**Hand-launched mapping flying wing**

**Who needs it and why**
- A survey-equipment hire firm needs an electric flying wing that follows waypoints and photographs fields and quarries.
- Many hirers have flown little. Expect clumsy throws, rough landings and quick turnarounds.

**What it must do**
- One person launches it by hand. It lands without a runway, on short grass or stubble.
- Battery and camera are changed by hand.
- A damaged wing is replaced with one screwdriver and no electrical work.
- The motor can be made safe while the flight controls stay powered.

**Targets**
- Payload 0.3 kg; flight time 15 minutes.
- Motor power 220 W for launch and climb.
- Stall below 11 m/s at full payload; airspeed up to 20 m/s.
- Withstands a 4 g pull-out at full payload.
- The camera survives a touchdown at 3 m/s of sink.
- Take-off mass at most 1.4 kg at full payload.
- Span at most 1.2 m; no packed piece longer than 750 mm.

**What it must fit**
- The firm's camera: body 74 x 48 x 24 mm, 125 g, with its own cell. The lens is 44 mm across and stands out 13 mm. The trigger input is a 2.5 mm jack.
- Other cameras up to 0.3 kg, without retrimming the aircraft.
- The firm's chargers, for three-cell 11.1 V lithium polymer packs.
- A field laptop, by mini-USB.

**Environment**
- Dry weather, with dust, grass and grit.

**Making and cost**
- 300 a year, from a small drone-airframe workshop.
- The tooling budget covers dedicated tools for ten pieces at most. Small fittings must do without.
- A middle-priced product: cost matters, but a hire unit that stands idle costs more than a good part.

The designer's answer:

Positions are x from the centreline, y aft and z above the belly, in mm. The nose is at y = 6.

**Slow enough to throw, short enough to pack**

1. **Wing area.** I estimate 1,000 g with the 125 g camera, so 1,175 g at full payload. Two panels of 427 x 223 mean chord, plus 138 x 261 of pod, give 0.226 m². At a lift coefficient of 0.9 the stall is √(2 x 11.5 / (1.225 x 0.226 x 0.9)) = 9.6 m/s. The full 1.2 m span would fly slower, but the longest diagonal of a panel with its tip plate would grow from 667 to about 780 mm, too long to pack.

2. **Trim without a tail.** The leading edge sweeps 35 degrees, the tip has 2 degrees of washout, and the trailing edge is reflexed by 1% of chord. I estimate the balance point at y = 217 and the neutral point at y = 234. The camera sits at y = 205, so going from 125 g to 300 g moves the balance by 12 x 175 / 1,175 = 1.8 mm. Tip plates and a central fin steady it in yaw.

3. **Propeller behind.** A nose propeller would meet the ground first. Moving 66 g of motor and propeller 370 mm forward would also push the 143 g battery about 170 mm aft, into the camera bay. The price of a pusher is that a 203 mm propeller on an axis at z = 37 reaches 64 mm below the belly. The controller therefore brakes it for landing, and two rubber bands let a struck blade tip off its tapered spigot. The blades also pass the thrower's hand as the wing leaves it. So the autopilot holds the motor stopped for a set delay after the throw, and for as long as the satellite receiver shows less than 4 m/s over the ground, in case the thrower has not let go. Waiting for full flying speed would keep the motor off in wind, as a 10 m/s throw into 5 m/s of wind shows only 5 m/s. The thrower must stand, because a run can reach 4 m/s, and wind above 10 - 4 = 6 m/s rules out a launch. The delay costs some height and is set in test throws with the propeller off, before a hirer throws one.

**Foam for the knocks, carbon for the bending**

4. **Shell.** Pod, wings and elevons are solid EPP bead foam of 45 g/l, which springs back from dents. Laminated shells would be stiffer, but they crack and need skilled hours on every unit. Steam moulding needs seven tools: belly, deck, battery hatch, two wings and two elevons. It asks for 1.5 degrees of draft in most pockets, grooves that all open to the wing's underside, and a trailing edge of 3.1 mm.

5. **Wing joint.** At 4 g each wing lifts 22 N at x = 265. Taken to the centreline that is 5.8 N m. On the 8 x 6 carbon joiner (section modulus 34.4 mm³) it makes 170 MPa, low for carbon tube, which bears some 600 MPa in bending. A 5 x 5 hollow spar crosses under the joiner's sleeve at x = 240. About 13 N outboard, 153 mm along the spar, gives 2.0 N m and some 130 MPa. A pin and one M3 screw lock each root.

**Elevons with no wire across the wing joint**

6. **Drive.** A servo in each wing would need a plug at the root, which a hirer can forget. I put the servo in the pod, on the hinge line. Its shaft ends in a 2 mm blade that enters a slit in the elevon's root clip as the wing slides on. The slit's 0.05 mm of play is 0.6 degrees each way at the elevon.

7. **Torque.** At 20 m/s the air pressure is 245 Pa. On an elevon of 0.43 x 0.033 m, with a hinge coefficient of 0.3, the moment is 0.034 N m. The servo gives 0.12 N m running and 0.25 N m stalled. Two acetal bushes carry the shaft. Four pinned hinge points carry the elevon, and a 4 x 3 carbon tube stiffens it in torsion.

**A pod that opens without unplugging**

8. **Seam.** Belly and deck part at z = 31 and close with six M3 screws. Flanged nylon anchors and seats spread each screw's load over the foam. All wiring stays in the belly half. The USB port stands on the avionics tray and the arming socket on the power board. Port and arming plug pass through the deck with 1 mm of clearance.

9. **Camera.** A routed foam cradle holds it. Stopping 0.3 kg from 3 m/s within 3.5 mm takes 1.35 J / 0.0035 m = 386 N on average, or 0.2 MPa on the 1,870 mm² under the camera. EPP crushes at about 0.25 MPa, but its resistance builds up from nothing, so 3.5 mm isn't shown to be enough. The lens starts 4.7 mm above a replaceable 49 mm filter.

10. **Battery.** Fifteen minutes with a fifth in reserve allows 2.2 x 0.8 / 0.25 = 7 A on average. The pack lies crosswise in the nose under one strap, with finger room at each end.

11. **Power and signals.** The arming plug sits in the motor's supply only, so pulling it leaves the servos live. Power leads run left of the camera bay and most signal leads right. The 30 A controller covers the motor's 26 A peak and lies between two screened air inlets. The autopilot floats on soft pads.

12. **Motor.** A propeller of 114 mm pitch, with a power coefficient of 0.05, would take only 0.05 x 1.225 x 183³ x 0.203⁵ = 129 W at 11,000 rpm (183 turns/s). The coefficient grows roughly with the pitch, so I chose 203 mm, which gives 0.05 x 203 / 114 = 0.089. At 10,800 rpm (180 turns/s) this propeller takes 0.089 x 1.225 x 180³ x 0.203⁵ = 219 W, or 0.19 N m. The 220 W outrunner drives it directly and gives 0.14 N m, or 0.19 for 15 s. The autopilot therefore allows full power for 15 s, then eases the throttle to 26 x 0.14 / 0.19 = 19 A. The propeller then turns at 180 x √(0.14 / 0.19) = 155 turns/s and takes 2π x 0.14 x 155 = 136 W. Two 684 bearings carry the shaft. Estimated static thrust of 8 N is 0.7 of the full weight. The coarse blades partly stall until the wing is flying, so the added power helps the climb more than the throw. A 1.5 mm aluminium plate spreads the four motor screws over the printed firewall.

**Making**

- Foam shells: steam moulded, with each mould's charge weighed; wings drilled for the hinge points.
- Small fittings and motor mount: PA12 powder prints, which need no tools at this volume. Bush seats are reamed and clip slits sawn, because those fits matter.
- Fin, tip plates, skid, screens, fillers, port plate, battery tray and backing plate: laser cut from sheet.
- Camera cradle and payload hatch: routed. Camera pads: sliced.
- Drive shafts, bushes and propeller adapter: turned.
- Power board: an FR4 circuit board with its connectors soldered on.
- Bought: carbon stock, motor, propeller, servos, controller, autopilot, radios, battery, connectors, hinges, magnets and balancing lead.

**Assembly and service**

1. Glue sleeves, retainers, tip mounts, spars and fillers into the wings; fit elevons and tip plates.
2. Build the servo units, motor unit and avionics tray.
3. Glue skid, inlet screens, screw seats, frame anchors and battery tray into the belly, fit the units, then lay and plug the leads.
4. Close the deck with six screws; add fin foot and fin.
5. Push the joiner through, slide the wings on and drive one screw a side.
6. Fit lens filter, camera and payload hatch, battery and battery hatch, then the propeller; the arming plug goes in just before the throw.
7. Balance each new aircraft and glue in any lead it needs.

Controller and radios are taped down and peel off for a change.

**Check against the brief**

- Hand launch and landing on grass or stubble: to be flown; a 10 m/s throw is only 0.4 m/s above the estimated stall, so the height lost before the motor starts must be worked out first.
- Payload 0.3 kg: fits the structure and balance; to be flown.
- 15 minutes: to be tested; it holds if the whole flight, climb included, averages 7 A.
- 220 W, 11.1 V: not shown for 15 s, as 219 W at 10,800 rpm rests on an estimated coefficient; missed in a longer climb, which has 136 W after that and needs a motor rated for 0.19 N m throughout. Power and static thrust are to be measured, and before the design is released the motor's heat must be tested in a climb, as this needs its short-burst torque of 0.19 N m.
- Stall: 9.6 m/s estimated; to be tested.
- Control at 20 m/s: met on estimated torque, 0.12 against 0.034 N m. The propeller's pitch gives 0.203 x 180 = 36.5 m/s at 10,800 rpm, where 114 mm would give only 0.114 x 183 = 20.9 m/s at 11,000 rpm and leave little margin; level speed is to be flown.
- 4 g: joiner and spar hold by calculation; the glued wing is to be load-tested.
- 3 m/s touchdown: open; the cradle's travel must be worked out from the foam's crush curve and kept under 4.7 mm, then drop-tested.
- Mass: 1,175 g estimated against 1,400; to be weighed.
- Span: met, 1,006 mm over the tip screws against 1,200.
- Packed length: met, 667 mm against 750.
- Battery and camera by hand: met; magnets hold both hatches.
- Wing change: met, one screw and no plug.
- Safe motor with live controls: met.
- Camera, charger and laptop fits: met, with a 73.6 x 48.3 mm foam pocket, a three-cell pack and a mini-USB port.
- Change of camera: 1.8 mm of balance shift; trim to be confirmed in flight. A body of another shape needs its own cradle, which isn't in the model yet.
- Dust, grass and grit: inlets screened, though their 1.5 mm slots pass dust, motor open; to be tested.
- Tools: met, seven of ten.
- Cost: not costed; tools and parts must be priced for 300 a year.

Still open:
- A blade that stops upright can still strike the ground. It needs a folding propeller or a brake that parks the blades level.
- There is no airspeed sensor, so the autopilot holds speed by pitch and throttle. One must be added if flights in gusts come near the stall.
- The stability margin is only about 17 mm, and it lies between two estimates. Weighed charges guard little of it: 10% more foam in the wings, about 16 g lying 70 mm behind the balance point, would take 16 x 70 / 1,175 = 1 mm. So the workshop balances each aircraft at y = 217 before it first flies. A tail-heavy one gets lead, half of it glued to the foam shelf at each end of the battery: 1,000 / (217 - 65) = 6.6 g in all for each millimetre. The neutral point must be computed from the drawn outline, and the first one's stability must be tested in glides.

design.py (build123d, millimetres) builds the pieces and their assembly, and ends with product, the parts list, where each made piece names the folder of its shop programs. Part 1 of 3:

FILE: design.py
"""2.0: a hand-launched mapping flying wing. x along the span (left wing at +x), nose toward -y, belly on z = 0."""

import math
from functools import cache

from build123d import *


LEFT, RIGHT = 1, -1
SIDES = (LEFT, RIGHT)
BASE = (Align.CENTER, Align.CENTER, Align.MIN)
HANG = (Align.CENTER, Align.CENTER, Align.MAX)

EPP_DENSITY, EPP_BEADS = 45, (2, 3)  # g a litre; least and greatest bead
EPP = f"EPP bead foam, {EPP_DENSITY} g/l, beads {EPP_BEADS[0]} to {EPP_BEADS[1]} mm"
DRAFT, BUTT_DRAFT = 1.5, 1  # pockets; faces where pod, wing and winglet butt
GLUE, PRINT_GLUE = 0.1, 0.3  # bond line on a diameter; in a printed hole

# Pod: plan outline of one side, deck line, and the belly's waterlines
POD_HALF, SEAM_Z, ABOVE_DECK = 69, 31, 66
NOSE = [(69, 66), (67.5, 50), (61.5, 34), (50, 21.5), (30, 11), (0, 6)]
TAIL_FACE, TAIL_END = 51, [(31, 346), (0, 351)]
DECK = [(3, 44), (9, 50), (18, 53.5), (30, 56), (48, 58.5), (85, 61.5), (120, 63), (140, 62.9), (158, 61.5)]
DECK_SLOPE, DECK_BLEND = 6.5, 1.5
SKID_T = 0.5
WATERLINES = [(SEAM_Z, 0, 0, 0), (23, 0.6, 0.8, 6), (15, 2, 2.5, 22), (7, 6, 10, 52), (SKID_T, 18, 32, 88)]  # z, inset at side, nose, tail
PEGS, PEG_D, PEG_H = [(42, 316), (-42, 316)], 7, 5
# Six screws from below close the pod. Each draws a seat's flange, under the belly's foam, toward an anchor's flange, moulded into the deck's
NOSE_SCREW, FRONT_SCREW, REAR_SCREW, NOSE_SEAT_TURN, SEAT_RUN_OUT = (40, 31), (59.5, 104), (22, 322), -60, 10
ANCHOR_FLANGE, ANCHOR_D, ANCHOR_DEEP, ANCHOR_PROUD, DOWEL_PLAY = (10, 20, 1.5), 8, 5, 2, 0.2  # the boss stands out of the seam as a dowel
SEAT_FLANGE, SEAT_D, SEAT_LONG, SEAT_SQUEEZE, FLANGE_R = (10, 26, 2), 7, 8, 0.3, 3  # the sleeve ends the screw's travel when the foam is squeezed so far
BLOCK, BLOCK_R, BLOCK_PLAY, BLOCK_T, SCREW_WELL = (10, 16), 2, 0.5, 5, 8.3  # the servo frames' anchors; the wing screws' wells
INSERT_D, INSERT_LONG, M3_HOLE = 4, 4, 3.4

# Wing
ROOT_X, TIP_X, CHORD_Z = POD_HALF, 496, 37
ROOT_LE, ROOT_CHORD, TIP_LE, TIP_CHORD = 63, 261, 362, 185
WASHOUT, TIP_THICK = 2, 0.9
# Reflexed section, 12% thick: station, upper and lower side in per cent of the chord
FOIL = [(1, 1.9, -1.6), (3.5, 3.7, -2.7), (8, 6.0, -3.4), (15, 8.0, -3.6), (26, 9.0, -3.6), (42, 8.2, -3.4), (60, 6.0, -3.1), (76, 3.7, -2.4), (88, 2.4, -1.4)]
REFLEX = 1  # per cent that the trailing edge stands above the chord, so that the wing trims with its elevons level
EDGE_T = 3.1  # trailing edge, the least that the mould fills

# Elevon: s runs outward along the hinge from the pod's side, t aft of it
HINGE_ROOT, HINGE_TIP = Vector(ROOT_X, 292, 38), Vector(TIP_X, 506.5, 43.3)
THROW = 25
HINGE_GAP, NOSE_LAND, NOSE_BEVEL, ELEVON_RISE = 0.4, 0.2, 24, 2.7
ELEVON_END_X, END_GAP, ELEVON_EASE = 464.5, 2.5, (66, 32)
BLOCK_END, CLIP_START, CLIP_END = 10, 12, 48
BLACK_R, BLACK_TE, BLACK_TE_Z, BLACK_GAP, BLACK_CORNER = 4.5, 25, (3, -0.8), 0.5, 2
# Each hinge point has its whole leg in the wing; the other is cropped and set with epoxy in a collar on the torque tube
HINGE_POINTS, POINT_D, POINT_WING, POINT_ELEVON = (70, 187, 304, 420), 3, 20, 8.7
TORQUE_D, TORQUE_BORE, TORQUE_LONG, TORQUE_FROM = 4, 3, 400, Vector(26, 11, -1.2)
COLLAR_D, COLLAR_LONG, SOCKET_D, SOCKET_FROM = 6, 10, 5, 2

# Servo drive on the hinge line
SERVO_S, SERVO_LONG, SERVO_THICK, SERVO_HIGH, SERVO_REAR = -24, 23, 9, 24, 5.5
SERVO_TAB, SERVO_TAB_T, SERVO_TAB_LONG, SERVO_HOLES, SERVO_BOSS = 5, 1.5, 32, 28, 1
SPLINE_D, SPLINE_ROOT, SPLINE_TEETH, SPLINE_LONG = 3.9, 3.5, 20, 3  # micro servo spline, 20 teeth
FRAME_IN, FRAME_TOP_Z, FRAME_SCREW, EAR_T, EAR_REACH = -14, 42.5, (-10, 17), 4, 6
SHAFT_D, SHAFT_HUB_D, SHAFT_HUB_LONG, SHAFT_LONG, SHAFT_PLAY = 5, 7, 7.6, 43, 0.1  # pressing the bushes in halves the play
BLADE_T, BLADE_LONG, BLADE_POINT, SOCKET_DEEP, SOCKET_DRILL = 2, 9, 0.7, 3.5, 5.5
SLIT, SLIT_SAW_D, SLIT_DEEP, FUNNEL_HIGH, FUNNEL_DEEP, FUNNEL_T = 2.05, 25, 9, 6.8, 2.5, (-0.3, 7)
BUSH_D, BUSH_LONG, BUSH_FLANGE_D, BUSH_FLANGE_T, BUSH_PRESS = 6.5, 6, 8, 0.8, 0.08
BARB_D, BARB_LONG, BARB_ROOM_D, SERVO_PILOT = 6.8, 1.5, 7.2, (1.8, 6)
EDGE = 0.3  # lead-in chamfers

# Spars and wing fittings
JOINER_Y, JOINER_Z, JOINER_D, JOINER_BORE, JOINER_LONG = 247, 40, 8, 6, 500
SLEEVE_D, SLEEVE_BORE, SLEEVE_LONG, GUIDE_LONG = 10, 8.15, 181, 137
# Spar and rear strip lie flush in the underside and cross just under the sleeve: inner end, outer end, width
SPARS = [(Vector(78, 142, 27.9), Vector(478, 402, 32.9), 5), (Vector(72, 244, 29.8), Vector(480, 463, 35.5), 1)]
SPAR_HIGH, SPAR_BORE, FILLER_T = 5, 4, 5
LOCK_Y, LOCK_Z, LOCK_WIDE, LOCK_HIGH, SOCKET_LONG, RETAINER_LONG = 136, 38.4, 36, 10, 15, 26
TONGUE_AT, TONGUE_WIDE, TONGUE_T, TONGUE_LONG, TONGUE_PLAY, LOCK_SCREW_IN = 6, 16, 4, 14, 0.5, 8
PIN_AT, PIN_D, PIN_LONG, PIN_OUT = -12, 4, 38, 14
TIP_MOUNT_Y, TIP_MOUNT_Z, TIP_MOUNT, TIP_SCREWS = 435, 42, (11, 70, 8), 58
SPIGOT_D, WINGLET_WASHER = 6, (12, 3.2, 0.8)

# Winglets, fin and their holders: outlines as (y, z)
WINGLET_T, FACING_T, FIN_T = 4, 0.25, 3
WINGLET_TOP = [(360, 37), (370, 45), (386, 51), (406, 54), (430, 56), (451, 61.5), (477, 72), (500, 83.5), (520, 97), (532, 105.5), (545, 110), (557, 110), (568, 107)]
WINGLET_FOOT = [(546, 41), (480, 35), (420, 32), (380, 31), (365, 33)]
FIN_FRONT = [(245, 53), (252, 72), (265, 94), (276, 109), (291, 121.5), (306, 130), (320, 134), (332, 135)]
FIN_REAR = [(375, 137), (358, 100), (344, 72)]
FIN_SEAM, FIN_SCORE, FIN_NOTCH = [(334.5, 135), (319, 67)], [(325, 132), (310, 67)], 3
FIN_STEP_Y, FIN_HEEL_Y, FIN_SCREW = 313, 342, (319.5, 54)  # step, heel and screw
FOOT_FROM, FOOT_TO, FOOT_HALF, FOOT_T, CHEEK_T, FIN_PLAY = 244, 304, 6, 1.5, 1.8, 0.3
FOOT_LOBES = [(245, 54), (253, 61.5), (261, 63), (267, 59), (274, 56), (280, 58), (286, 62), (295, 61), (302, 54)]
KEEL_Y, KEEL_LONG, KEEL_WIDE, KEEL_DEEP = 280, 40, 4, 4
MOUNT_CHEEK = [(315.5, 57.5), (324.5, 57.5), (326.5, 62), (341, 61)]  # a low rail that steps up to a clevis

# Motor mount, motor and propeller
THRUST_Z = CHORD_Z
MOUNT_FRONT, FIREWALL_Y, FIREWALL_RIM, FIREWALL_T, FIREWALL_D = 315, 354, 3, 4.5, 30
MOUNT_WIDE, MOUNT_HIGH, MOUNT_R, MOUNT_WALL = (23, 28), 26, (3, 8), 1.6
MOUNT_KEY_Y, MOUNT_KEY_LONG, MOUNT_KEY_HALF, MOUNT_KEY_T = 320, 34, 31, 4
MOTOR_D, MOTOR_LONG, MOTOR_BASE, MOTOR_SHAFT, MOTOR_SHAFT_OUT, SHAFT_FLAT = 28, 25.5, 4, 4, 9.5, 0.4
MOTOR_HOLES = [(8, 45), (9.5, 135), (8, 225), (9.5, 315)]  # standard 16 x 19 cross, M3: radius, angle
LEAD_SLOT_R, LEAD_SLOT, MOTOR_LEAD, BASE_VENT = 9.6, (8.4, 3.5), 2.7, (6, 2)
BACKING, BACKING_T, SHAFT_HOLE, PLUG_WINDOW = 19.4, 1.5, 9, (15, 18)
TEETH, MAGNETS, STATOR_D, STACK_FROM, STACK_LONG, STATOR_TUBE, TUBE_LONG = 12, 14, 22, 8, 12, 11, 22
BEARING = (4, 9, 4)  # 684
ADAPTER_D, ADAPTER_HUB, ADAPTER_LONG, ADAPTER_GAP, ADAPTER_SCREW_AT = 11.5, 7.5, 10.5, 0.5, 5
SPIGOT_STRAIGHT, SPIGOT_TAPER = 1, 15
POST_THREAD, POST_SHOULDER, POST_HEAD, POST_SLOT = 4.5, (4, 5), (7, 1.8), (0.8, 0.9)  # standard DIN 923 M3 x 5
PROP_D, PROP_PITCH, PROP_HUB_D, PROP_HUB_T, PROP_POSE = 203, 203, 13, 6, 3
PROP_BORE, PROP_FLATS, PROP_PLAY = 8, 6.5, 0.1  # the keyed bore of propellers for 8 mm shafts with two flats
# The bands' stretched cord, and the ways of the inner and the outer one from under one screw, over a blade's root, to the other
BAND_D = 2.1
BANDS = [[(0, 7.7, 2), (2.6, 7, 3.4), (3.9, 6.3, 6.2), (5.1, 5.5, 9), (6.1, 4.5, 11.9), (7.1, 2.5, 13.7), (7.5, -0.4, 12.6), (7, -2.7, 10.5), (6, -4.5, 8.1), (4.3, -5.7, 5.7), (2.5, -6.7, 3.3), (0, -7.7, 2)],
         [(0, 9.8, 2), (2.9, 9.1, 3.7), (5, 8.2, 6.5), (6.8, 6.8, 9.3), (8.2, 5, 12), (9.2, 2.6, 14.1), (9.6, -0.6, 12.5), (9, -3.2, 10.1), (7.8, -5.6, 7.7), (5.6, -7.3, 5.6), (3, -8.7, 3.5), (0, -9.8, 2)]]
BLADE = [(4, 7.5, 3.5), (12, 9.5, 3.4), (22, 15, 3), (35, 21, 2.6), (50, 24.5, 2.3), (65, 24.5, 2), (80, 22, 1.7), (90, 18.5, 1.4), (97, 15, 1.2), (PROP_D / 2, 9.5, 1)]  # radius, chord, thickness

# Battery bay and its hatch
# The short pack leaves a finger's room at each end, and its plug lies on top of it, between the finger notches
BATTERY_Y, BATTERY, BATTERY_BAY, BATTERY_WELL, BATTERY_FLOOR_Z = 65, (75, 34, 26.5), (116, 40), 90, 12
THROAT, PLUG_RECESS, BALANCE_AT = 78, (80, 22, 3.8), (28, 52)
LEAD_WAY, LEAD_CLIP_AT, LEAD_CLIP, LEAD_CLIP_Z, POWER_LEAD = (38, 89, 24, 18), (42, 87), (7, 4), 46, 3
LID, LID_Z, LID_LEDGE, LID_PLAY, FINGER, FINGER_Z = (106, 38.5), 50.5, 1.5, 0.2, (18, 11), 48
LID_MAGNET = (2, 10, 4)  # glued in with the hatch in place, so that each pair meets
FLOOR_Z, TRAY_T = 21, 2
# The strap closes on top in two plies, and 3 remain between the plug and the hatch for a pack that swells
STRAP_WIDE, STRAP_T, STRAP_LAP, STRAP_HOOKS, STRAP_WAY = 15, 1.2, 44, 0.1, (19, 3, 18)  # its way: wide, deep under the tray, radius at each end

# Payload hatch, camera bay and camera
HATCH_Y, HATCH, HATCH_R = 169, (108, 72, 3), 1.5
HATCH_TAB_X, HATCH_TAB, HATCH_TAB_R, HATCH_OPEN = 33, (14, 13), 4, 171
HATCH_POCKET_X, HATCH_POCKET_Y, HATCH_POCKET = 33.5, 40, (30, 50, 1.5)
HATCH_HINGE_X, KNUCKLE_LONG, KNUCKLE_D, LEAF_LONG, LEAF_T, KNUCKLE_AHEAD = 35, 17, 2.6, 11.5, 1.1, 1.5
MAGNET_D, MAGNET_T, MAGNET_AT = 6, 2, 76
TAB_REBATE, DIMPLE_AT, DIMPLE = (4, 1.5), 86, (16, 9, 3)  # a fingertip hooks under each tab's end
PAD_AT, PAD = (30, 37), (12, 40, 5.3)  # the pads under the hatch stand 0.3 above the camera
CAMERA_Y, CAMERA_BAY, CAMERA_FLOOR_Z, CAMERA, CAMERA_R = 205, (104.2, 64.8), 14, (74, 48, 24), 5  # the bay grips the cradle, most at its ends
CAMERA_OPENING, CAMERA_POCKET = (106.6, 66.4), (CAMERA[0] - 0.4, CAMERA[1] + 0.3)  # the pocket grips the camera's ends
TRIGGER_X, TRIGGER_Z, TRIGGER_PLUG, JACK = 6, 43, (12, 7.5, 6), (2.5, 11)  # standard 2.5 mm jack, right-angle
TRIGGER_WAY_X, TRIGGER_WAY = -3, 34
CRADLE, CRADLE_R, CRADLE_FLOOR, CRADLE_GRIP = (104.4, 64.4, 32), 6, 14, 28
LENS_D, LENS_LONG, GUARD_D, GUARD_HIGH, WINDOW_D = 44, 13, 51, 7.3, 47  # standard 49 mm filter
# The glass lies 8.3 above the sliding face and 4.7 under the lens, and the cradle stops a 0.3 kg camera from 3 m/s of sink within 3.5
GUARD_Z = 6.5
SKID_Y, SKID, SKID_R = 154, (88, 200), 24

# Deck fittings
PORT_AT, PORT_PLATE, PORT_R, PORT_Z = (-36.5, 106), (15, 30, 1.5), 5, 61.3
USB_AT, USB, USB_SCREWS, USB_DROP, USB_MOUTH = 3, (5, 8.2), 13, 4.5, (3.1, 6.9, 5.9)  # standard mini-B
USB_BOARD_T, PORT_POST_D, PORT_PILOT = 1.2, 7, (1.8, 7)
LAMP_AT, LAMP_D, LAMP_DROP = -10, 3, 3.2
ARM_AT, ARM, ARM_R, ARM_TOP_Z, ARM_SOCKET_LONG, ARM_PITCH = (41, 107), (8.3, 16.5), 3, 74, 22, 8.4  # EC3 connector

# Avionics
AVIONICS_Y, AVIONICS_BAY, AVIONICS_ROOF_Z, AVIONICS_TRAY = 128, (100, 70), 56, (97, 68)
TRAY_PEGS, TRAY_PEG_D, TRAY_PEG_LONG, TRAY_PEG_DRAFT = [(PORT_AT[0], 103), (ARM_AT[0], 103)], 7, 7, 0.5  # under the port and the arming socket
DECK_GAP, DECK_LEAD_IN = 1, 10  # round port plate and arming plug at the deck's face; degrees by which their holes widen downward
CHANNEL = [(40, 158), (50, 153), (64, 163), (64, 250), (56.5, 250), (56.5, 171), (40, 162)]
CHANNEL_Z = (22, 40)
REAR_BAY = [(64, 243), (64, 262), (30, 296), (10, 302), (10, 318)]
NOSE_BAY = [(18, 12.5), (26, 16), (26, 40), (-15, 40), (-15, 49), (-40, 49), (-40, 96), (-50, 96), (-57, 89), (-57, 40), (-26, 40), (-26, 16), (-18, 12.5)]
NOSE_ROOF_Z, SUMP_Z, SUMP = 45, 16, (0, 130.5, 68, 35)
TUNNEL_Z, INLET_AT, INLET, SCREEN_LAP, SCREEN_SLOT = 37, (21, 272), (8, 22), 3, 1.5
PCB_T, BOSS_D, BOSS_HIGH = 1.6, 8, 5
BOARD_AT, BOARD, BOARD_HOLES, BOARD_REST = (23, 129), (50, 65), [(-21, -28.5), (9.5, -18.5), (-21, 28.5), (3, 28.5)], (22.5, -22)
XT60, XT60_GRIP, XT60_PITCH, XT60_HOLE, WIRE_HOLE = (15.6, 16, 8.2), 8, 7.2, 2.7, 2.5
XT60_AT = (15, 3.5)  # where the controller's plug meets its socket on the board
XT60_PINS = [(XT60_AT[0] + k * XT60_PITCH / 2, XT60_AT[1] - XT60_GRIP) for k in (-1, 1)]
ARM_PINS = [(ARM_AT[0] - BOARD_AT[0], ARM_AT[1] - BOARD_AT[1] + k * ARM_PITCH / 2) for k in (-1, 1)]
BATTERY_PADS, BOARD_SOCKETS = [(-3, -27), (0, -9)], [(-21, 13.5), (0, 12.5)]
HEADERS = [(-9.2, 28.5, 4), (-11, 21.5, 2), (0, 20.5, 3)]  # right servo, throttle, left servo: place and poles, so that no plug fits another's header
HEADER_PITCH, HEADER_ROW, HEADER_FLOOR, HEADER_PLUG = 2.5, 0.5, 2, (3.2, 4.1, 7.8)  # standard XH
PILOT_AT, PILOT, PILOT_HOLES = (-27, 141), 36, 30.5  # standard 30.5 mm M3 square
# The autopilot floats on four soft pads, at about 70 Hz, and touches its fences only in a crash
DAMPER, DAMPER_PITCH, FENCE_GAP, FENCE_T, FENCE_LONG = (8, 8, 5), 27, 1, 1.5, 8
PILOT_SOCKETS = [(14.5, 0, 90), (-14.5, 0, 90), (-6, -14.5, 0), (6, -14.5, 0), (0, 14.5, 0)]
SIGNAL_SOCKET, SIGNAL_PLUG, SIGNAL_PITCH, SIGNAL_POLES = (11.7, 3.6, 4.2), (10.3, 2.2, 5.5), 1.25, 8
PIN_TAIL, PLUG_GRIP = 2.6, 0.04  # PLUG_GRIP: a plug's interference in its socket
MODEM_AT, MODEM = (-17, 107), (26, 18, 5)
GNSS_AT, GNSS, RECEIVER_AT, RECEIVER = (8, 27), (25, 25, 8), (-19, 29), (12, 18, 4)
ESC_Y, ESC = 280, (24, 36, 8)

TRAY_TOP = FLOOR_Z + TRAY_T
PCB_Z = FLOOR_Z + BOSS_HIGH
PCB_TOP = PCB_Z + PCB_T
PILOT_Z = TRAY_TOP + DAMPER[2]
BATTERY_Z = BATTERY_FLOOR_Z + TRAY_T
ARM_Z = PCB_TOP + ARM_SOCKET_LONG
POWER_SCREWS = [(BOARD_AT[0] + x, BOARD_AT[1] + y) for x, y in BOARD_HOLES]
PORT_SCREWS = [(PORT_AT[0], PORT_AT[1] + USB_AT + k * USB_SCREWS / 2) for k in (-1, 1)]
PORT_POST_Z = PORT_Z - USB_DROP - USB_BOARD_T
ADAPTER_Y = FIREWALL_Y + MOTOR_LONG + ADAPTER_GAP
SWEEP = math.atan2(HINGE_TIP.Y - HINGE_ROOT.Y, HINGE_TIP.X - HINGE_ROOT.X)
SERVO_SCREWS_T = [SERVO_REAR - SERVO_LONG / 2 + k * SERVO_HOLES / 2 for k in (1, -1)]


# ---------------------------------------------------------------- places and helpers

def tan(degrees):
    return math.tan(math.radians(degrees))


def deck_z(y):
    """Height of the flat, sloping rear deck."""
    return DECK[-1][1] - (y - DECK[-1][0]) * tan(DECK_SLOPE)


def handed(side, x, y, z):
    return Vector(side * x, y, z)


ALONG = (HINGE_TIP - HINGE_ROOT).normalized()
AFT = Vector(-math.sin(SWEEP), math.cos(SWEEP), 0)
HINGE = Plane(HINGE_ROOT, x_dir=ALONG, z_dir=ALONG.cross(AFT))
REAR_DECK = Plane((0, HATCH_Y, deck_z(HATCH_Y)), x_dir=(1, 0, 0), z_dir=(0, tan(DECK_SLOPE), 1))
KNUCKLE = REAR_DECK.from_local_coords((0, -KNUCKLE_AHEAD, KNUCKLE_D / 2))


def on_hinge(side, s, t=0, z=0):
    return handed(side, *HINGE.from_local_coords((s, t, z)))


def in_plan(s, t):
    return tuple(on_hinge(LEFT, s, t))[:2]


def hinge_place(side, s, t=0, z=0, way=1):
    """A place whose z runs along the hinge (way = 1: outward) and whose x points aft."""
    return Plane(on_hinge(side, s, t, z), x_dir=handed(side, *AFT), z_dir=handed(side, *ALONG) * way).location


def ear_place(side, z):
    """The servo frame's screw at height z: x along the hinge in plan, y aft."""
    x, y = in_plan(*FRAME_SCREW)
    return Pos(side * x, y, z) * Rot(0, 0, side * math.degrees(SWEEP))


def thrust_place(y, turn=0):
    """A place on the motor's axis, z aft and y down."""
    return Pos(0, y, THRUST_Z) * Rot(-90, 0, 0) * Rot(0, 0, turn)


def polar(radius, degrees):
    return radius * math.cos(math.radians(degrees)), radius * math.sin(math.radians(degrees))


def both_sides(half):
    return [*half, *((-x, y) for x, y in reversed(half) if x)]


def rect(x, y, wide, long, radius=0):
    with BuildSketch() as plan:
        with Locations((x, y)):
            RectangleRounded(wide, long, radius) if radius else Rectangle(wide, long)
    return plan.sketch


def disc(x, y, across):
    with BuildSketch() as plan:
        with Locations((x, y)):
            Circle(across / 2)
    return plan.sketch


def shape(points, radius=0):
    area = sum(a[0] * b[1] - a[1] * b[0] for a, b in zip(points, [*points[1:], points[0]]))
    with BuildSketch() as plan:
        Polygon(*(points if area > 0 else points[::-1]), align=None)
        if radius:
            fillet(plan.vertices(), radius)
    return plan.sketch


def pod_screw_places(nose_turn):
    """On the anchors' ends, under the seam: the nose pair, the front pair, the rear pair."""
    return [Pos(k * x, y, SEAM_Z - ANCHOR_PROUD) * Rot(0, 0, k * turn) for (x, y), turn in ((NOSE_SCREW, nose_turn), (FRONT_SCREW, 0), (REAR_SCREW, 0)) for k in SIDES]


ANCHORS = pod_screw_places(90)
SEATS = [Pos(0, 0, -SEAT_LONG - (MOUNT_KEY_T - ANCHOR_PROUD if n >= 4 else 0)) * p for n, p in enumerate(pod_screw_places(NOSE_SEAT_TURN))]


def drafted(plan, z_from, z_to, at=Plane.XY, angle=DRAFT):
    """A pocket or boss that has the plan's size at z_from and narrows toward z_to."""
    neutral = Plane((0, 0, z_from), z_dir=(0, 0, z_to - z_from))
    with BuildPart() as part:
        extrude(Pos(0, 0, z_from) * plan.face(), amount=abs(z_to - z_from), dir=neutral.z_dir)
        draft(part.faces().filter_by(Plane.XY, reverse=True), neutral, angle)
    return at.location * part.part


def mirrored(solid):
    return solid.mirror(Plane.YZ)


def paired(*solids):
    return [*solids, *map(mirrored, solids)]


def other_hand(left):
    with BuildPart() as part:
        add(mirrored(left))
    return part.part


def tube_groove(at, across, long, deep):
    """A round-topped groove that opens downward: along x of the place, round a tube on that axis."""
    r = (across + GLUE) / 2
    x, z = polar(r, DRAFT)
    with BuildPart() as part:
        with BuildSketch(Plane(at.origin, x_dir=at.y_dir, z_dir=at.x_dir)):
            with BuildLine():
                ThreePointArc((x, z), (0, r), (-x, z))
                Polyline((-x, z), (-x - deep * tan(DRAFT), z - deep), (x + deep * tan(DRAFT), z - deep), (x, z))
            make_face()
        extrude(amount=long)
    return part.part


def drilled(at, across, deep):
    """A blind hole with its drill point, along z of the place."""
    with BuildPart() as part:
        with BuildSketch(Plane.XZ):
            add(shape([(0, -1), (across / 2, -1), (across / 2, deep), (0, deep + across / 2 / tan(59))]))
        revolve(axis=Axis.Z)
    return at * part.part


def turned(profile):
    """A solid of revolution about z from (radius, z) corners."""
    with BuildPart() as part:
        with BuildSketch(Plane.XZ):
            add(shape(profile))
        revolve(axis=Axis.Z)
    return part.part


def tube(across, bore, long):
    with BuildPart() as part:
        Cylinder(across / 2, long, align=BASE)
        if bore:
            Cylinder(bore / 2, long, align=BASE, mode=Mode.SUBTRACT)
    return part.part


# ---------------------------------------------------------------- pod

def waterline(z, side=0, nose=0, tail=0):
    """The pod's outline at height z, drawn in at its sides, nose and tail."""
    narrow = 1 - side / POD_HALF
    front = [(x * narrow, y + nose * (0.5 + 0.5 * (NOSE[0][1] - y) / (NOSE[0][1] - NOSE[-1][1]))) for x, y in NOSE]
    rear = [(x * narrow, y - tail * (0.6 + 0.4 * (1 - x / POD_HALF))) for x, y in [in_plan(0, 0), in_plan(0, TAIL_FACE), *TAIL_END]]
    with BuildSketch(Plane.XY.offset(z)) as plan:
        with BuildLine():
            Spline(*both_sides(front), tangents=[(0, -1), (0, 1)], tangent_scalars=(1, 1))
            Spline(*both_sides(rear[1:]))
            for k in SIDES:
                Polyline(*[(k * x, y) for x, y in (front[0], *rear[:2])])
        make_face()
    return plan.sketch


def deck_profile():
    """All that lies under the deck line."""
    end = FIREWALL_Y + 5
    with BuildPart() as part:
        with BuildSketch(Plane.YZ):
            with BuildLine():
                Spline(*DECK)
                Polyline(DECK[-1], (end, deck_z(end)), (end, 0), (DECK[0][0], 0), DECK[0])
            make_face()
        extrude(amount=POD_HALF + 10, both=True)
    return part.part


def mount_notch(z_far):
    """The tail's notch for the motor mount, which widens from the seam toward z_far."""
    flare = (MOUNT_WIDE[1] - MOUNT_WIDE[0]) / (FIREWALL_Y - FIREWALL_RIM - MOUNT_FRONT)
    out = abs(z_far - SEAM_Z) * tan(DRAFT) + GLUE / 2
    half = MOUNT_WIDE[0] / 2 + out
    plan = shape(both_sides([(half, MOUNT_FRONT - out), (half + 25 * flare, MOUNT_FRONT + 50)]))
    return drafted(plan, z_far, SEAM_Z + (SEAM_Z - z_far) / 20)


def finger_notch(y):
    with BuildPart() as part:
        for z, grow in ((FINGER_Z, 0), (ABOVE_DECK, 0.5)):
            with BuildSketch(Plane.XY.offset(z)):
                with Locations((0, y)):
                    Ellipse(FINGER[0] / 2 + grow, FINGER[1] / 2 + grow)
        loft()
    return part.part


def lid_plan(less=0):
    """The battery hatch's opening at the height ABOVE_DECK."""
    return rect(0, BATTERY_Y, LID[0] + 0.8 - 2 * less, LID[1] + 0.8 - 2 * less, 2 - less)


def hinge_leaf_plane():
    """The wall that the payload hatch's fixed leaves lie on: x across, y down the wall, z off it."""
    off = Vector(0, 1, tan(DRAFT)).normalized()
    return Plane(KNUCKLE - off * (LEAF_T / 2), x_dir=(1, 0, 0), z_dir=off)


@cache
def deck_body():
    """The pod's upper moulding with what is sunk into it from above."""
    lean = (ABOVE_DECK - SEAM_Z) * tan(BUTT_DRAFT)
    wall = hinge_leaf_plane()
    leaf_y = wall.origin.Y + (wall.origin.Z - ABOVE_DECK) * tan(DRAFT)
    with BuildPart() as part:
        loft([waterline(SEAM_Z), waterline(ABOVE_DECK, lean * 1.1, lean * 2, lean * 1.5)], ruled=True)
        add(deck_profile(), mode=Mode.INTERSECT)
        walls = part.faces().filter_by(lambda face: abs(face.normal_at().Z) < 0.1)
        fillet([edge for edge in walls.edges() if edge.bounding_box().min.Z > SEAM_Z + 1], DECK_BLEND)
        add(mount_notch(55), mode=Mode.SUBTRACT)
        add(drafted(lid_plan(), ABOVE_DECK, LID_Z), mode=Mode.SUBTRACT)
        add([finger_notch(BATTERY_Y + k * LID[1] / 2) for k in (-1, 1)], mode=Mode.SUBTRACT)
        add(drafted(rect(0, KEEL_Y, KEEL_WIDE + 0.9, KEEL_LONG + 0.9, 1), 55, deck_z(KEEL_Y) - KEEL_DEEP), mode=Mode.SUBTRACT)
        for k in SIDES:
            add(drafted(rect(k * HATCH_HINGE_X, leaf_y + 5, KNUCKLE_LONG + 2, 10), ABOVE_DECK, KNUCKLE.Z - LEAF_LONG - 1), mode=Mode.SUBTRACT)
            add(drafted(disc(k * HATCH_TAB_X, MAGNET_AT, MAGNET_D + 1), 1, -MAGNET_T, REAR_DECK, DRAFT + DECK_SLOPE), mode=Mode.SUBTRACT)
            add(drafted(rect(k * HATCH_TAB_X, DIMPLE_AT, *DIMPLE[:2], HATCH_TAB_R), 1, -DIMPLE[2], REAR_DECK, 25), mode=Mode.SUBTRACT)
    return part.part


def battery_bay(wide=BATTERY_BAY[0]):
    return rect(0, BATTERY_Y, wide, BATTERY_BAY[1], 3)


def ear_plan(play=0):
    """The servo frame's ear, which reaches forward from its screw to the frame."""
    return rect(0, -EAR_REACH / 2, BLOCK[0] + play, BLOCK[1] + EAR_REACH + play, BLOCK_R)


def deck_hole(at, size, radius):
    """Clears what stands on the avionics tray, and leads it in from below."""
    plan = rect(*at, size[0] + 2 * DECK_GAP, size[1] + 2 * DECK_GAP, radius + DECK_GAP)
    face_z = PORT_Z + PORT_PLATE[2]
    with BuildPart() as part:
        add(drafted(plan, face_z, ABOVE_DECK, angle=DECK_LEAD_IN))
        add(drafted(plan, face_z, AVIONICS_ROOF_Z - 1, angle=-DECK_LEAD_IN))
    return part.part


@cache
def deck_rooms():
    """The bays, channels and seats that open downward in the upper moulding"""
    low = SEAM_Z - 1
    servo_end, servo_front = SERVO_S - SERVO_HIGH - 7, SERVO_SCREWS_T[1] - 4
    rear = SERVO_SCREWS_T[0] + 4
    servo = [in_plan(*p) for p in [(6, BLACK_R + 0.5), (FRAME_IN + 3.5, BLACK_R + 0.5), (FRAME_IN - 6, rear), (servo_end, rear)]]
    servo += [(servo[-1][0], JOINER_Y), (in_plan(SERVO_S + 4, servo_front)[0], JOINER_Y)]
    servo += [in_plan(*p) for p in [(SERVO_S + 4, servo_front), (FRAME_IN + 4.5, -BLACK_R - 0.5), (6, -BLACK_R - 0.5)]]
    return [
        drafted(battery_bay(), low, LID_Z - 3),
        drafted(battery_bay(THROAT), low, LID_Z),
        drafted(rect(0, BATTERY_Y, LID[0] - 0.4, LID[1] - 2 * LID_LEDGE + 0.3, 0.5), LID_Z - 4, LID_Z + 1),
        drafted(rect(0, AVIONICS_Y, *AVIONICS_BAY, 4), low, AVIONICS_ROOF_Z),
        drafted(rect(0, CAMERA_Y, *CAMERA_OPENING, CRADLE_R), low, ABOVE_DECK),
        drafted(shape(NOSE_BAY, 2), low, NOSE_ROOF_Z),
        drafted(rect(*LEAD_WAY, 2), low, LID_Z - 3),
        drafted(rect(TRIGGER_WAY_X, 168, TRIGGER_WAY, 16), low, LID_Z - 3),
        drafted(rect(TRIGGER_WAY_X, 174.5, TRIGGER_WAY, 10), low, ABOVE_DECK),
        deck_hole(PORT_AT, PORT_PLATE, PORT_R),
        deck_hole(ARM_AT, ARM, ARM_R),
        drafted(rect(0, 290, 20, 60), low, TUNNEL_Z),
        tube_groove(Plane((-POD_HALF - 2, JOINER_Y, JOINER_Z)), SLEEVE_D, 2 * POD_HALF + 4, JOINER_Z - low + 0.5),
        *(drafted(disc(*p, PEG_D + 0.5), low, SEAM_Z + PEG_H + 0.5, angle=5) for p in PEGS),
        *paired(
            drafted(shape(servo), low, FRAME_TOP_Z),
            ear_place(LEFT, 0) * drafted(ear_plan(BLOCK_PLAY + 0.3), low, SEAM_Z + EAR_T + 3),
            drafted(shape(CHANNEL, 1.5), low, CHANNEL_Z[1]),
            drafted(rect(POD_HALF - SOCKET_LONG + 9.5, LOCK_Y, 20, LOCK_WIDE + 0.9), low, LOCK_Z + LOCK_HIGH / 2),
            drafted(rect(LID[0] / 2 + LID_MAGNET[0] - 2.3, BATTERY_Y, 5, LID_MAGNET[1] + 0.7), LID_Z - 4, LID_Z + LID_MAGNET[2])),
    ]


@cache
def deck_moulding():
    """The deck with its anchors in it, as one."""
    with BuildPart() as part:
        add(deck_body())
        for room in deck_rooms():
            add(room, mode=Mode.SUBTRACT)
    return part.part


def make_pod_deck():
    with BuildPart() as part:
        add(deck_moulding())
        add([p * anchor_body() for p in ANCHORS], mode=Mode.SUBTRACT)
    return part.part


@cache
def belly_body():
    """The pod's lower moulding with the openings that are formed from below"""
    with BuildPart() as part:
        loft([waterline(*row) for row in WATERLINES])
        add(mount_notch(0), mode=Mode.SUBTRACT)
        add(drafted(disc(0, CAMERA_Y, WINDOW_D), GUARD_Z + 1, -1, angle=-DRAFT), mode=Mode.SUBTRACT)
        for seat, out in zip(SEATS, (0, 0, SEAT_RUN_OUT, -SEAT_RUN_OUT, 0, 0)):  # the front pair's pockets run out at the sides, and leave no thin wall
            pocket = rect(out / 2, 0, SEAT_FLANGE[0] + BLOCK_PLAY + abs(out), SEAT_FLANGE[1] + BLOCK_PLAY, FLANGE_R)
            add(seat * drafted(pocket, -SEAT_SQUEEZE, -seat.position.Z, angle=-DRAFT), mode=Mode.SUBTRACT)
            add(drafted(disc(seat.position.X, seat.position.Y, ANCHOR_D + DOWEL_PLAY), SEAM_Z + 0.5, seat.position.Z - 1, angle=-DRAFT), mode=Mode.SUBTRACT)
        for k in SIDES:
            add(drafted(disc(k * (POD_HALF - LOCK_SCREW_IN), LOCK_Y + TONGUE_AT, SCREW_WELL), 0, SEAM_Z + 1), mode=Mode.SUBTRACT)
            add(drafted(rect(k * INLET_AT[0], INLET_AT[1], *INLET, 3), FLOOR_Z + 1, -1, angle=-DRAFT), mode=Mode.SUBTRACT)
    return part.part


def strap_way():
    """Runs under the battery tray and curves up into the finger room at each end, so that a strap pushed down one end comes up at the other"""
    wide, deep, bend = STRAP_WAY
    floor = BATTERY_FLOOR_Z - deep
    with BuildPart() as part:
        with BuildSketch(Plane.XZ.offset(-BATTERY_Y)), Locations((0, floor)):
            RectangleRounded(BATTERY[0] + 2 * bend, 3 * bend, bend, align=(Align.CENTER, Align.MIN))
        extrude(amount=wide, both=True)
        add(drafted(rect(0, BATTERY_Y, BATTERY_BAY[0], wide), FLOOR_Z + 1, floor - 1), mode=Mode.INTERSECT)
    return part.part


@cache
def belly_rooms():
    """The bays and channels that open upward in the lower moulding"""
    high = SEAM_Z + 1
    return [
        drafted(battery_bay(), high, FLOOR_Z),
        drafted(battery_bay(BATTERY_WELL), high, BATTERY_FLOOR_Z),
        strap_way(),
        drafted(rect(0, AVIONICS_Y, *AVIONICS_BAY, 4), high, FLOOR_Z),
        drafted(rect(0, CAMERA_Y, *CAMERA_BAY, CRADLE_R), high, CAMERA_FLOOR_Z),
        drafted(disc(0, CAMERA_Y, GUARD_D + 0.6), CAMERA_FLOOR_Z + 1, GUARD_Z),
        *(drafted(disc(*p, TRAY_PEG_D + GLUE), FLOOR_Z - TRAY_PEG_LONG - 1, FLOOR_Z + 1, angle=-TRAY_PEG_DRAFT) for p in TRAY_PEGS),
        drafted(rect(*LEAD_WAY, 2), high, FLOOR_Z),
        drafted(shape(both_sides(REAR_BAY)), high, FLOOR_Z),
        drafted(rect(0, MOUNT_KEY_Y - 6, 2 * MOUNT_KEY_HALF + 1, MOUNT_KEY_LONG + 13, 2), high, SEAM_Z - MOUNT_KEY_T),
        drafted(rect(*SUMP, 3), FLOOR_Z + 0.5, SUMP_Z),
        *paired(
            drafted(shape(CHANNEL, 1.5), high, CHANNEL_Z[0]),
            ear_place(LEFT, 0) * drafted(ear_plan(BLOCK_PLAY), high, SEAM_Z - BLOCK_T)),
    ]


def belly_pegs():
    return [drafted(disc(*p, PEG_D), SEAM_Z, SEAM_Z + PEG_H, angle=5) for p in PEGS]


def make_pod_belly():
    with BuildPart() as part:
        add(belly_body())
        for room in belly_rooms():
            add(room, mode=Mode.SUBTRACT)
        add(belly_pegs())
    return part.part


@cache
def anchor_body():
    """z = 0 is the boss's end."""
    with BuildPart() as part:
        Cylinder(ANCHOR_D / 2, ANCHOR_PROUD + ANCHOR_DEEP, align=BASE)
        chamfer(part.faces().sort_by(Axis.Z)[0].edges(), 0.5)
        with BuildSketch(Plane.XY.offset(ANCHOR_PROUD + ANCHOR_DEEP)):
            RectangleRounded(*ANCHOR_FLANGE[:2], FLANGE_R)
        extrude(amount=ANCHOR_FLANGE[2])
    return part.part


def make_pod_anchor():
    """Stands in the deck's mould, so that the foam closes under its flange; holds a threaded insert"""
    with BuildPart() as part:
        add(anchor_body())
        Cylinder(INSERT_D / 2, INSERT_LONG + 2, align=BASE, mode=Mode.SUBTRACT)
    return part.part


def make_pod_seat():
    """Goes in from below, and the belly's foam lies on its flange, whose top is z = 0"""
    with BuildPart() as part:
        Cylinder(SEAT_D / 2, SEAT_LONG, align=BASE)
        chamfer(part.faces().sort_by(Axis.Z)[-1].edges(), EDGE)
        extrude(rect(0, 0, *SEAT_FLANGE[:2], FLANGE_R), amount=-SEAT_FLANGE[2])
        Cylinder(M3_HOLE / 2, 2 * SEAT_LONG, mode=Mode.SUBTRACT)
    return part.part


def make_frame_anchor():
    """Glued into the belly under a servo frame's ear, which the deck keeps down; holds a threaded insert"""
    with BuildPart() as part:
        extrude(rect(0, 0, *BLOCK, BLOCK_R), amount=BLOCK_T)
        chamfer(part.faces().sort_by(Axis.Z)[-1].edges(), 0.5)
        Cylinder(INSERT_D / 2, BLOCK_T, align=BASE, mode=Mode.SUBTRACT)
    return part.part


@cache
def lid_body():
    """The battery hatch, flush with the deck."""
    with BuildPart() as part:
        add(drafted(lid_plan(LID_PLAY), ABOVE_DECK, LID_Z))
        add(deck_profile(), mode=Mode.INTERSECT)
    return part.part


def lid_rooms():
    """Seats of the magnets, and the recess over the battery's plug"""
    magnet = drafted(rect(LID[0] / 2 - LID_MAGNET[0] + 2.3, BATTERY_Y, 5, LID_MAGNET[1] + 0.5), LID_Z - 1, LID_Z + LID_MAGNET[2])
    return [*paired(magnet), drafted(rect(0, BATTERY_Y, *PLUG_RECESS[:2], 3), LID_Z - 1, LID_Z + PLUG_RECESS[2])]


def make_battery_hatch():
    with BuildPart() as part:
        add(lid_body())
        add(lid_rooms(), mode=Mode.SUBTRACT)
    return part.part


def hatch_outline():
    with BuildSketch() as plan:
        with Locations((0, HATCH[1] / 2)):
            RectangleRounded(HATCH[0], HATCH[1], HATCH_R)
        with Locations(*[(k * HATCH_TAB_X, HATCH[1]) for k in SIDES]):
            RectangleRounded(HATCH_TAB[0], 2 * HATCH_TAB[1], HATCH_TAB_R)
        roots = [v for v in plan.vertices() if abs(v.Y - HATCH[1]) < 0.01 and abs(v.X) < HATCH_TAB_X + HATCH_TAB[0]]
        fillet(roots, 2)
    return plan.sketch


def hatch_pockets():
    """Pockets in the hatch's underside as (x, y, wide, long, corner radius, deep)"""
    light = [(k * HATCH_POCKET_X, HATCH_POCKET_Y, *HATCH_POCKET[:2], 4, HATCH_POCKET[2]) for k in (-1, 0, 1)]
    leaves = [(k * HATCH_HINGE_X, 3, KNUCKLE_LONG + 2, 16, 2, LEAF_T) for k in SIDES]
    rebates = [(k * HATCH_TAB_X, HATCH[1] + HATCH_TAB[1], HATCH_TAB[0] + 6, 2 * TAB_REBATE[0], 2, TAB_REBATE[1]) for k in SIDES]
    return light, leaves, rebates


def make_payload_hatch():
    light, leaves, rebates = hatch_pockets()
    with BuildPart() as part:
        extrude(hatch_outline(), amount=HATCH[2])
        for *plan, deep in light + leaves + rebates:
            extrude(rect(*plan), amount=deep, mode=Mode.SUBTRACT)
        with Locations(*[(k * HATCH_TAB_X, MAGNET_AT) for k in SIDES]):
            Cylinder((MAGNET_D + GLUE) / 2, MAGNET_T, align=BASE, mode=Mode.SUBTRACT)
    return part.part


def make_camera_pad():
    """A wedge under the sloping hatch that keeps the camera down"""
    wide, long, thick = PAD
    more = long / 2 * tan(DECK_SLOPE)
    with BuildPart() as part:
        with BuildSketch(Plane.YZ):
            add(shape([(-long / 2, 0), (long / 2, 0), (long / 2, more - thick), (-long / 2, -more - thick)]))
        extrude(amount=wide / 2, both=True)
    return part.part


def cradle_gaps():
    """Gaps in the cradle's wall, for a finger at each end and for the trigger plug, as (x, y, wide, long, corner radius)."""
    fingers = [(k * (CAMERA[0] + CRADLE[0]) / 4, 0, 28, CRADLE_GRIP, CAMERA_R) for k in SIDES]
    return [*fingers, (TRIGGER_WAY_X, -(CAMERA[1] + CRADLE[1]) / 4, TRIGGER_WAY, 20, CAMERA_R)]


def make_camera_cradle():
    with BuildPart() as part:
        extrude(rect(0, 0, *CRADLE[:2], CRADLE_R), amount=CRADLE[2])
        with BuildSketch(Plane.XY.offset(CRADLE_FLOOR)):
            RectangleRounded(*CAMERA_POCKET, CAMERA_R)
            add([rect(*gap) for gap in cradle_gaps()])
        extrude(amount=CRADLE[2], mode=Mode.SUBTRACT)
        Cylinder(LENS_D / 2 + 1, CRADLE_FLOOR, align=BASE, mode=Mode.SUBTRACT)
    return part.part


def make_belly_skid():
    with BuildPart() as part:
        with BuildSketch():
            RectangleRounded(*SKID, SKID_R)
            with Locations((0, CAMERA_Y - SKID_Y)):
                Circle(WINDOW_D / 2, mode=Mode.SUBTRACT)
        extrude(amount=SKID_T)
    return part.part


def make_inlet_screen():
    """Keeps grass and grit out of a cooling inlet"""
    with BuildPart() as part:
        with BuildSketch():
            RectangleRounded(INLET[0] + 2 * SCREEN_LAP, INLET[1] + 2 * SCREEN_LAP, 2)
            with GridLocations(0, 2 * SCREEN_SLOT, 1, 7):
                SlotOverall(INLET[0], SCREEN_SLOT, mode=Mode.SUBTRACT)
        extrude(amount=SKID_T)
    return part.part


def make_battery_tray():
    """The strap lies in a notch at each end"""
    with BuildPart() as part:
        with BuildSketch():
            RectangleRounded(BATTERY_WELL - 2, BATTERY_BAY[1] - 2, 3)
            with GridLocations(BATTERY_WELL, 0, 2, 1):
                RectangleRounded(BATTERY_WELL - BATTERY[0], STRAP_WAY[0], 1.5, mode=Mode.SUBTRACT)
        extrude(amount=TRAY_T)
    return part.part


def on_tray(x, y, z=FLOOR_Z):
    return x, y - AVIONICS_Y, z - FLOOR_Z


def make_avionics_tray():
    """Carries all that is wired in the pod's middle, so that the deck lifts off free"""
    fence = PILOT + 2 * FENCE_GAP
    with BuildPart() as part:
        with BuildSketch():
            RectangleRounded(*AVIONICS_TRAY, 3)
            with Locations(on_tray(LEAD_CLIP_AT[0], LEAD_CLIP_AT[1] + 5)):
                RectangleRounded(LEAD_CLIP[0] + 5, LEAD_CLIP[1] + 10, 2)
            with Locations(on_tray(*PILOT_AT)):
                RectangleRounded(18, 18, 4, mode=Mode.SUBTRACT)
            with Locations(on_tray(BOARD_AT[0], BOARD_AT[1] + 5)):
                RectangleRounded(40, 32, 4, mode=Mode.SUBTRACT)
        extrude(amount=TRAY_T)
        with Locations(*[on_tray(*p) for p in TRAY_PEGS]):  # pegs that locate it in the belly
            Cylinder(TRAY_PEG_D / 2, TRAY_PEG_LONG, align=HANG)
            Cylinder(TRAY_PEG_D / 2 - 1.2, TRAY_PEG_LONG, align=HANG, mode=Mode.SUBTRACT)
        chamfer([face.outer_wire().edge() for face in part.faces().group_by(Axis.Z)[0]], 0.5)
        with Locations(*[on_tray(*p) for p in POWER_SCREWS]):
            Cylinder(BOSS_D / 2, BOSS_HIGH, align=BASE)
            Cylinder(INSERT_D / 2, BOSS_HIGH, align=BASE, mode=Mode.SUBTRACT)
        with Locations(on_tray(BOARD_AT[0] + BOARD_REST[0], BOARD_AT[1] + BOARD_REST[1])):  # under the arming socket
            Cylinder(2.5, BOSS_HIGH, align=BASE)
        with BuildSketch(), Locations(on_tray(*PILOT_AT)):  # the autopilot's fences
            RectangleRounded(fence + 2 * FENCE_T, fence + 2 * FENCE_T, 3 + FENCE_T)
            RectangleRounded(fence, fence, 3, mode=Mode.SUBTRACT)
            with PolarLocations(0, 2, angular_range=180):
                Rectangle(2 * fence, fence - 2 * FENCE_LONG, mode=Mode.SUBTRACT)
        extrude(amount=PILOT_Z + PCB_T + 1 - FLOOR_Z)
        with Locations(on_tray(PORT_AT[0], PORT_AT[1] + USB_AT)):  # the port's posts, and the web between them
            Box(2, USB_SCREWS, 24, align=BASE)
            with GridLocations(0, USB_SCREWS, 1, 2):
                Cylinder(PORT_POST_D / 2, PORT_POST_Z - FLOOR_Z, align=BASE)
        add([drilled(Pos(on_tray(*p, PORT_POST_Z)) * Rot(180, 0, 0), *PORT_PILOT) for p in PORT_SCREWS], mode=Mode.SUBTRACT)
        with Locations(on_tray(*LEAD_CLIP_AT)):  # the clip that grips both battery leads
            Box(*LEAD_CLIP, LEAD_CLIP_Z - FLOOR_Z, align=BASE)
        with BuildSketch(Plane.XZ.offset(AVIONICS_Y - LEAD_CLIP_AT[1])), Locations((LEAD_CLIP_AT[0], LEAD_CLIP_Z - FLOOR_Z)):
            SlotOverall(5 * POWER_LEAD, POWER_LEAD - 0.2, rotation=90)
            Rectangle(POWER_LEAD, POWER_LEAD, rotation=45)
        extrude(amount=LEAD_CLIP[1], both=True, mode=Mode.SUBTRACT)
    return part.part


def make_port_plate():
    with BuildPart() as part:
        with BuildSketch():
            RectangleRounded(*PORT_PLATE[:2], PORT_R)
            with Locations((0, USB_AT)):
                RectangleRounded(USB[0] + 0.3, USB[1] + 0.3, 0.5, mode=Mode.SUBTRACT)
                with GridLocations(0, USB_SCREWS, 1, 2):
                    Circle(1.2, mode=Mode.SUBTRACT)
            with Locations((0, LAMP_AT)):
                Circle(LAMP_D / 2 + 0.15, mode=Mode.SUBTRACT)
        extrude(amount=PORT_PLATE[2])
    return part.part

# ---------------------------------------------------------------- wings and elevons

def wing_point(x, station, height=0):
    """The point at x, station per cent along the chord and height per cent above it."""
    out = (x - ROOT_X) / (TIP_X - ROOT_X)
    root = Vector(ROOT_X, ROOT_LE + ROOT_CHORD * station / 100, CHORD_Z + ROOT_CHORD * height / 100)
    tip = Vector(TIP_X, TIP_LE + TIP_CHORD * station / 100, CHORD_Z + TIP_CHORD * (height * TIP_THICK + station * tan(WASHOUT)) / 100)
    return root + (tip - root) * out


def wing_section(x):
    rows = [(100, REFLEX), *((a, up) for a, up, _ in reversed(FOIL)), (0, 0), *((a, down) for a, _, down in FOIL), (100, REFLEX)]
    steps = [0]
    for a, b in zip(rows, rows[1:]):
        steps.append(steps[-1] + math.dist(a, b))
    points = [wing_point(x, *row) for row in rows]
    points[0], points[-1] = (points[0] + Vector(0, 0, k * EDGE_T / 2) for k in (1, -1))
    return Face(Wire([Edge.make_spline(points, parameters=steps), Edge.make_line(points[-1], points[0])]))


@cache
def wing_loft():
    """The left panel with its elevon, a little over length."""
    with BuildPart() as part:
        loft([wing_section(ROOT_X - 2), wing_section(TIP_X + 2)], ruled=True)
    return part.part


def butt_draft(x, out):
    """What is taken off a panel's end at x: it leans in above and below the chord line."""
    nose, tail = wing_point(x, -5), wing_point(x, 105, REFLEX / 2)
    lean = out * 40 * tan(BUTT_DRAFT)
    with BuildPart() as part:
        with BuildSketch(Plane(nose, x_dir=(1, 0, 0), z_dir=nose - tail)):
            add(shape([(0, 0), (-lean, 40), (out * 10, 40), (out * 10, -40), (-lean, -40)]))
        extrude(amount=-(tail - nose).length)
    return part.part


def span_edge(x, t):
    """The place on the hinge line's plane, t aft of it, that lies at x."""
    return (x - HINGE_ROOT.X - AFT.X * t) / ALONG.X, t


def both_ways(points, high):
    """A cut square to the hinge plane that widens above and below it."""
    with BuildPart() as part:
        for way in (1, -1):
            add(drafted(shape(points), 0, way * high, HINGE, -DRAFT))
    return part.part


@cache
def wing_body():
    notch, stub = -BLACK_R - BLACK_GAP, ELEVON_END_X + END_GAP
    cut_out = [(-20, notch), (CLIP_END + BLACK_GAP, notch), (CLIP_END + BLACK_GAP, -HINGE_GAP), span_edge(stub, -HINGE_GAP), span_edge(stub, 60), (-20, 60)]
    with BuildPart() as part:
        add(wing_loft())
        add([butt_draft(ROOT_X, -1), butt_draft(TIP_X, 1)], mode=Mode.SUBTRACT)
        add(both_ways(cut_out, 15), mode=Mode.SUBTRACT)
    return part.part


def spar_plane(k):
    """x along the spar (k = 0) or the rear strip from its inner end, on its underside."""
    start, end, _ = SPARS[k]
    along = (end - start).normalized()
    return Plane(start, x_dir=along, z_dir=along.cross(Vector(0, 0, 1).cross(along)))


def spar_long(k):
    return round((SPARS[k][1] - SPARS[k][0]).length)


def spar_groove_plan(k):
    """In the spar's own plane."""
    return rect(spar_long(k) / 2, 0, spar_long(k) + 2, SPARS[k][2] + 0.5)


@cache
def wing_rooms():
    """The grooves and pockets in the left panel's underside"""
    retainer_top = LOCK_Z - TONGUE_PLAY / 2 + LOCK_HIGH / 2
    return [
        tube_groove(Plane((ROOT_X - 3, JOINER_Y, JOINER_Z)), SLEEVE_D, SLEEVE_LONG + 5, 12) & drafted(rect(0, JOINER_Y, JOINER_LONG + 1.7, 30), 25, 50),
        drafted(rect(ROOT_X, LOCK_Y, 2 * RETAINER_LONG + 1.2, LOCK_WIDE + 1, 2), 25, retainer_top),
        drafted(rect(TIP_X, TIP_MOUNT_Y, 2 * TIP_MOUNT[0] + 1, TIP_MOUNT[1] + 1, 2), 29, TIP_MOUNT_Z + TIP_MOUNT[2] / 2),
        *(drafted(spar_groove_plan(k), -2, SPAR_HIGH, spar_plane(k)) for k in (0, 1)),
    ]


def hinge_holes():
    """The holes of the hinge points in the left wing, as places and depth."""
    return [Plane(on_hinge(LEFT, s), z_dir=-AFT) for s in HINGE_POINTS], POINT_WING + 0.5


@cache
def make_left_wing():
    places, deep = hinge_holes()
    with BuildPart() as part:
        add(wing_body())
        for room in wing_rooms():
            add(room, mode=Mode.SUBTRACT)
        add([drilled(p.location, POINT_D + GLUE, deep) for p in places], mode=Mode.SUBTRACT)
    return part.part


def make_right_wing():
    return other_hand(make_left_wing())


@cache
def elevon_body():
    """The left elevon, its nose bevelled above and below for the throw."""
    bevel = NOSE_LAND + 9.4 * tan(NOSE_BEVEL)
    plan = shape([(CLIP_END, -5), span_edge(ELEVON_END_X, -5), span_edge(ELEVON_END_X, 60), (ELEVON_EASE[0], 60), ELEVON_EASE, (CLIP_END, BLACK_TE + 0.5)])
    with BuildPart() as part:
        add([drafted(plan, 0, way * 9, HINGE) for way in (1, -1)])
        with BuildSketch(Plane(HINGE.origin, x_dir=HINGE.y_dir, z_dir=HINGE.x_dir)):
            add(shape([(NOSE_LAND, 0.6), (bevel, 10), (70, 10), (70, -10), (bevel, -10), (NOSE_LAND, -0.6)]))
        extrude(amount=500, mode=Mode.INTERSECT)
        add(wing_loft(), mode=Mode.INTERSECT)
    return part.part


TO_TUBE = Vector(0, TORQUE_FROM.Y, TORQUE_FROM.Z)


def torque_groove():
    """In the hinge's coordinates"""
    return tube_groove(Plane(TORQUE_FROM - Vector(0.5, 0, 0)), TORQUE_D, TORQUE_LONG + 1, 5)


@cache
def elevon_rooms():
    """The tube's groove, and a seat for each collar's ring and socket"""
    rooms = [torque_groove()]
    for s in HINGE_POINTS:
        ring = tube_groove(Plane(TO_TUBE + Vector(s - COLLAR_LONG, 0, 0)), COLLAR_D, 2 * COLLAR_LONG, 5)
        rooms.append(ring & drafted(rect(s, TO_TUBE.Y, COLLAR_LONG + 1, 2 * COLLAR_D), -7, 3))
        rooms.append(tube_groove(Plane(Vector(s, 0, 0) - TO_TUBE.normalized(), x_dir=TO_TUBE, z_dir=Vector(1, 0, 0).cross(TO_TUBE)), SOCKET_D, TO_TUBE.length + 1, 6))
    return [HINGE.location * room for room in rooms]


@cache
def make_left_elevon():
    with BuildPart() as part:
        add(elevon_body())
        for room in elevon_rooms():
            add(room, mode=Mode.SUBTRACT)
    return part.part


def make_right_elevon():
    return other_hand(make_left_elevon())


def make_hinge_collar():
    """A ring on the torque tube with a socket for a hinge point's leg; the hinge line is z, and x points at the tube"""
    reach = TO_TUBE.length
    with BuildPart() as part:
        with Locations((reach, 0, 0)):
            Cylinder(COLLAR_D / 2, COLLAR_LONG)
        with Locations(Plane.YZ.offset(SOCKET_FROM)):
            Cylinder(SOCKET_D / 2, reach - SOCKET_FROM, align=BASE)
            Cylinder((POINT_D + PRINT_GLUE) / 2, reach - SOCKET_FROM, align=BASE, mode=Mode.SUBTRACT)
        with Locations((reach, 0, 0)):
            Cylinder((TORQUE_D + PRINT_GLUE) / 2, COLLAR_LONG, mode=Mode.SUBTRACT)
        mouths = [part.faces().sort_by(Axis.X)[0], *part.faces().filter_by(Plane.XY)]
        chamfer([face.inner_wires()[0].edge() for face in mouths], EDGE)
    return part.part


def black_section(s_from, s_to):
    """The round-nosed trailing-edge section of clip and bearing block, its inner rear corner bevelled, in the hinge's coordinates."""
    top, bottom = polar(BLACK_R, 82), polar(BLACK_R, -84)
    with BuildPart() as part:
        with BuildSketch(Plane.YZ.offset(s_from)):
            with BuildLine():
                ThreePointArc(top, (-BLACK_R, 0), bottom)
                Polyline(bottom, (BLACK_TE, BLACK_TE_Z[1]), (BLACK_TE, BLACK_TE_Z[0]), top)
            make_face()
        extrude(amount=s_to - s_from)
        extrude(shape([(s_from, BLACK_TE), (s_from, BLACK_TE - 2 * BLACK_CORNER), (s_from + BLACK_CORNER, BLACK_TE)]), amount=BLACK_R, both=True, mode=Mode.SUBTRACT)
    return part.part


def make_left_elevon_clip():
    """Glued to the elevon's root, in the hinge's coordinates. Its sawn slit takes the shaft's blade with 0.05 of play, 0.6 degrees at the elevon."""
    cored = CLIP_START + SLIT_DEEP + 5
    with BuildPart() as part:
        add(black_section(CLIP_START, CLIP_END))
        with Locations((CLIP_START + SLIT_DEEP - SLIT_SAW_D / 2, 0)):
            Cylinder(SLIT_SAW_D / 2, SLIT, mode=Mode.SUBTRACT)
        with BuildSketch(Plane.XZ.offset(-FUNNEL_T[0])):  # the blade comes in slantwise, and this funnel lifts a hanging elevon onto it
            add(shape([(s, k * high / 2) for s, k, high in ((CLIP_START, 1, FUNNEL_HIGH), (CLIP_START + FUNNEL_DEEP, 1, SLIT), (CLIP_START + FUNNEL_DEEP, -1, SLIT), (CLIP_START, -1, FUNNEL_HIGH))]))
        extrude(amount=FUNNEL_T[0] - FUNNEL_T[1], mode=Mode.SUBTRACT)
        add(torque_groove(), mode=Mode.SUBTRACT)
        extrude(Plane.XY.offset(2) * rect((cored + CLIP_END - 2) / 2, 2.3, CLIP_END - 2 - cored, 8.6, 1.5), amount=-8, mode=Mode.SUBTRACT)  # cored from below
    return part.part


def make_right_elevon_clip():
    return other_hand(make_left_elevon_clip())
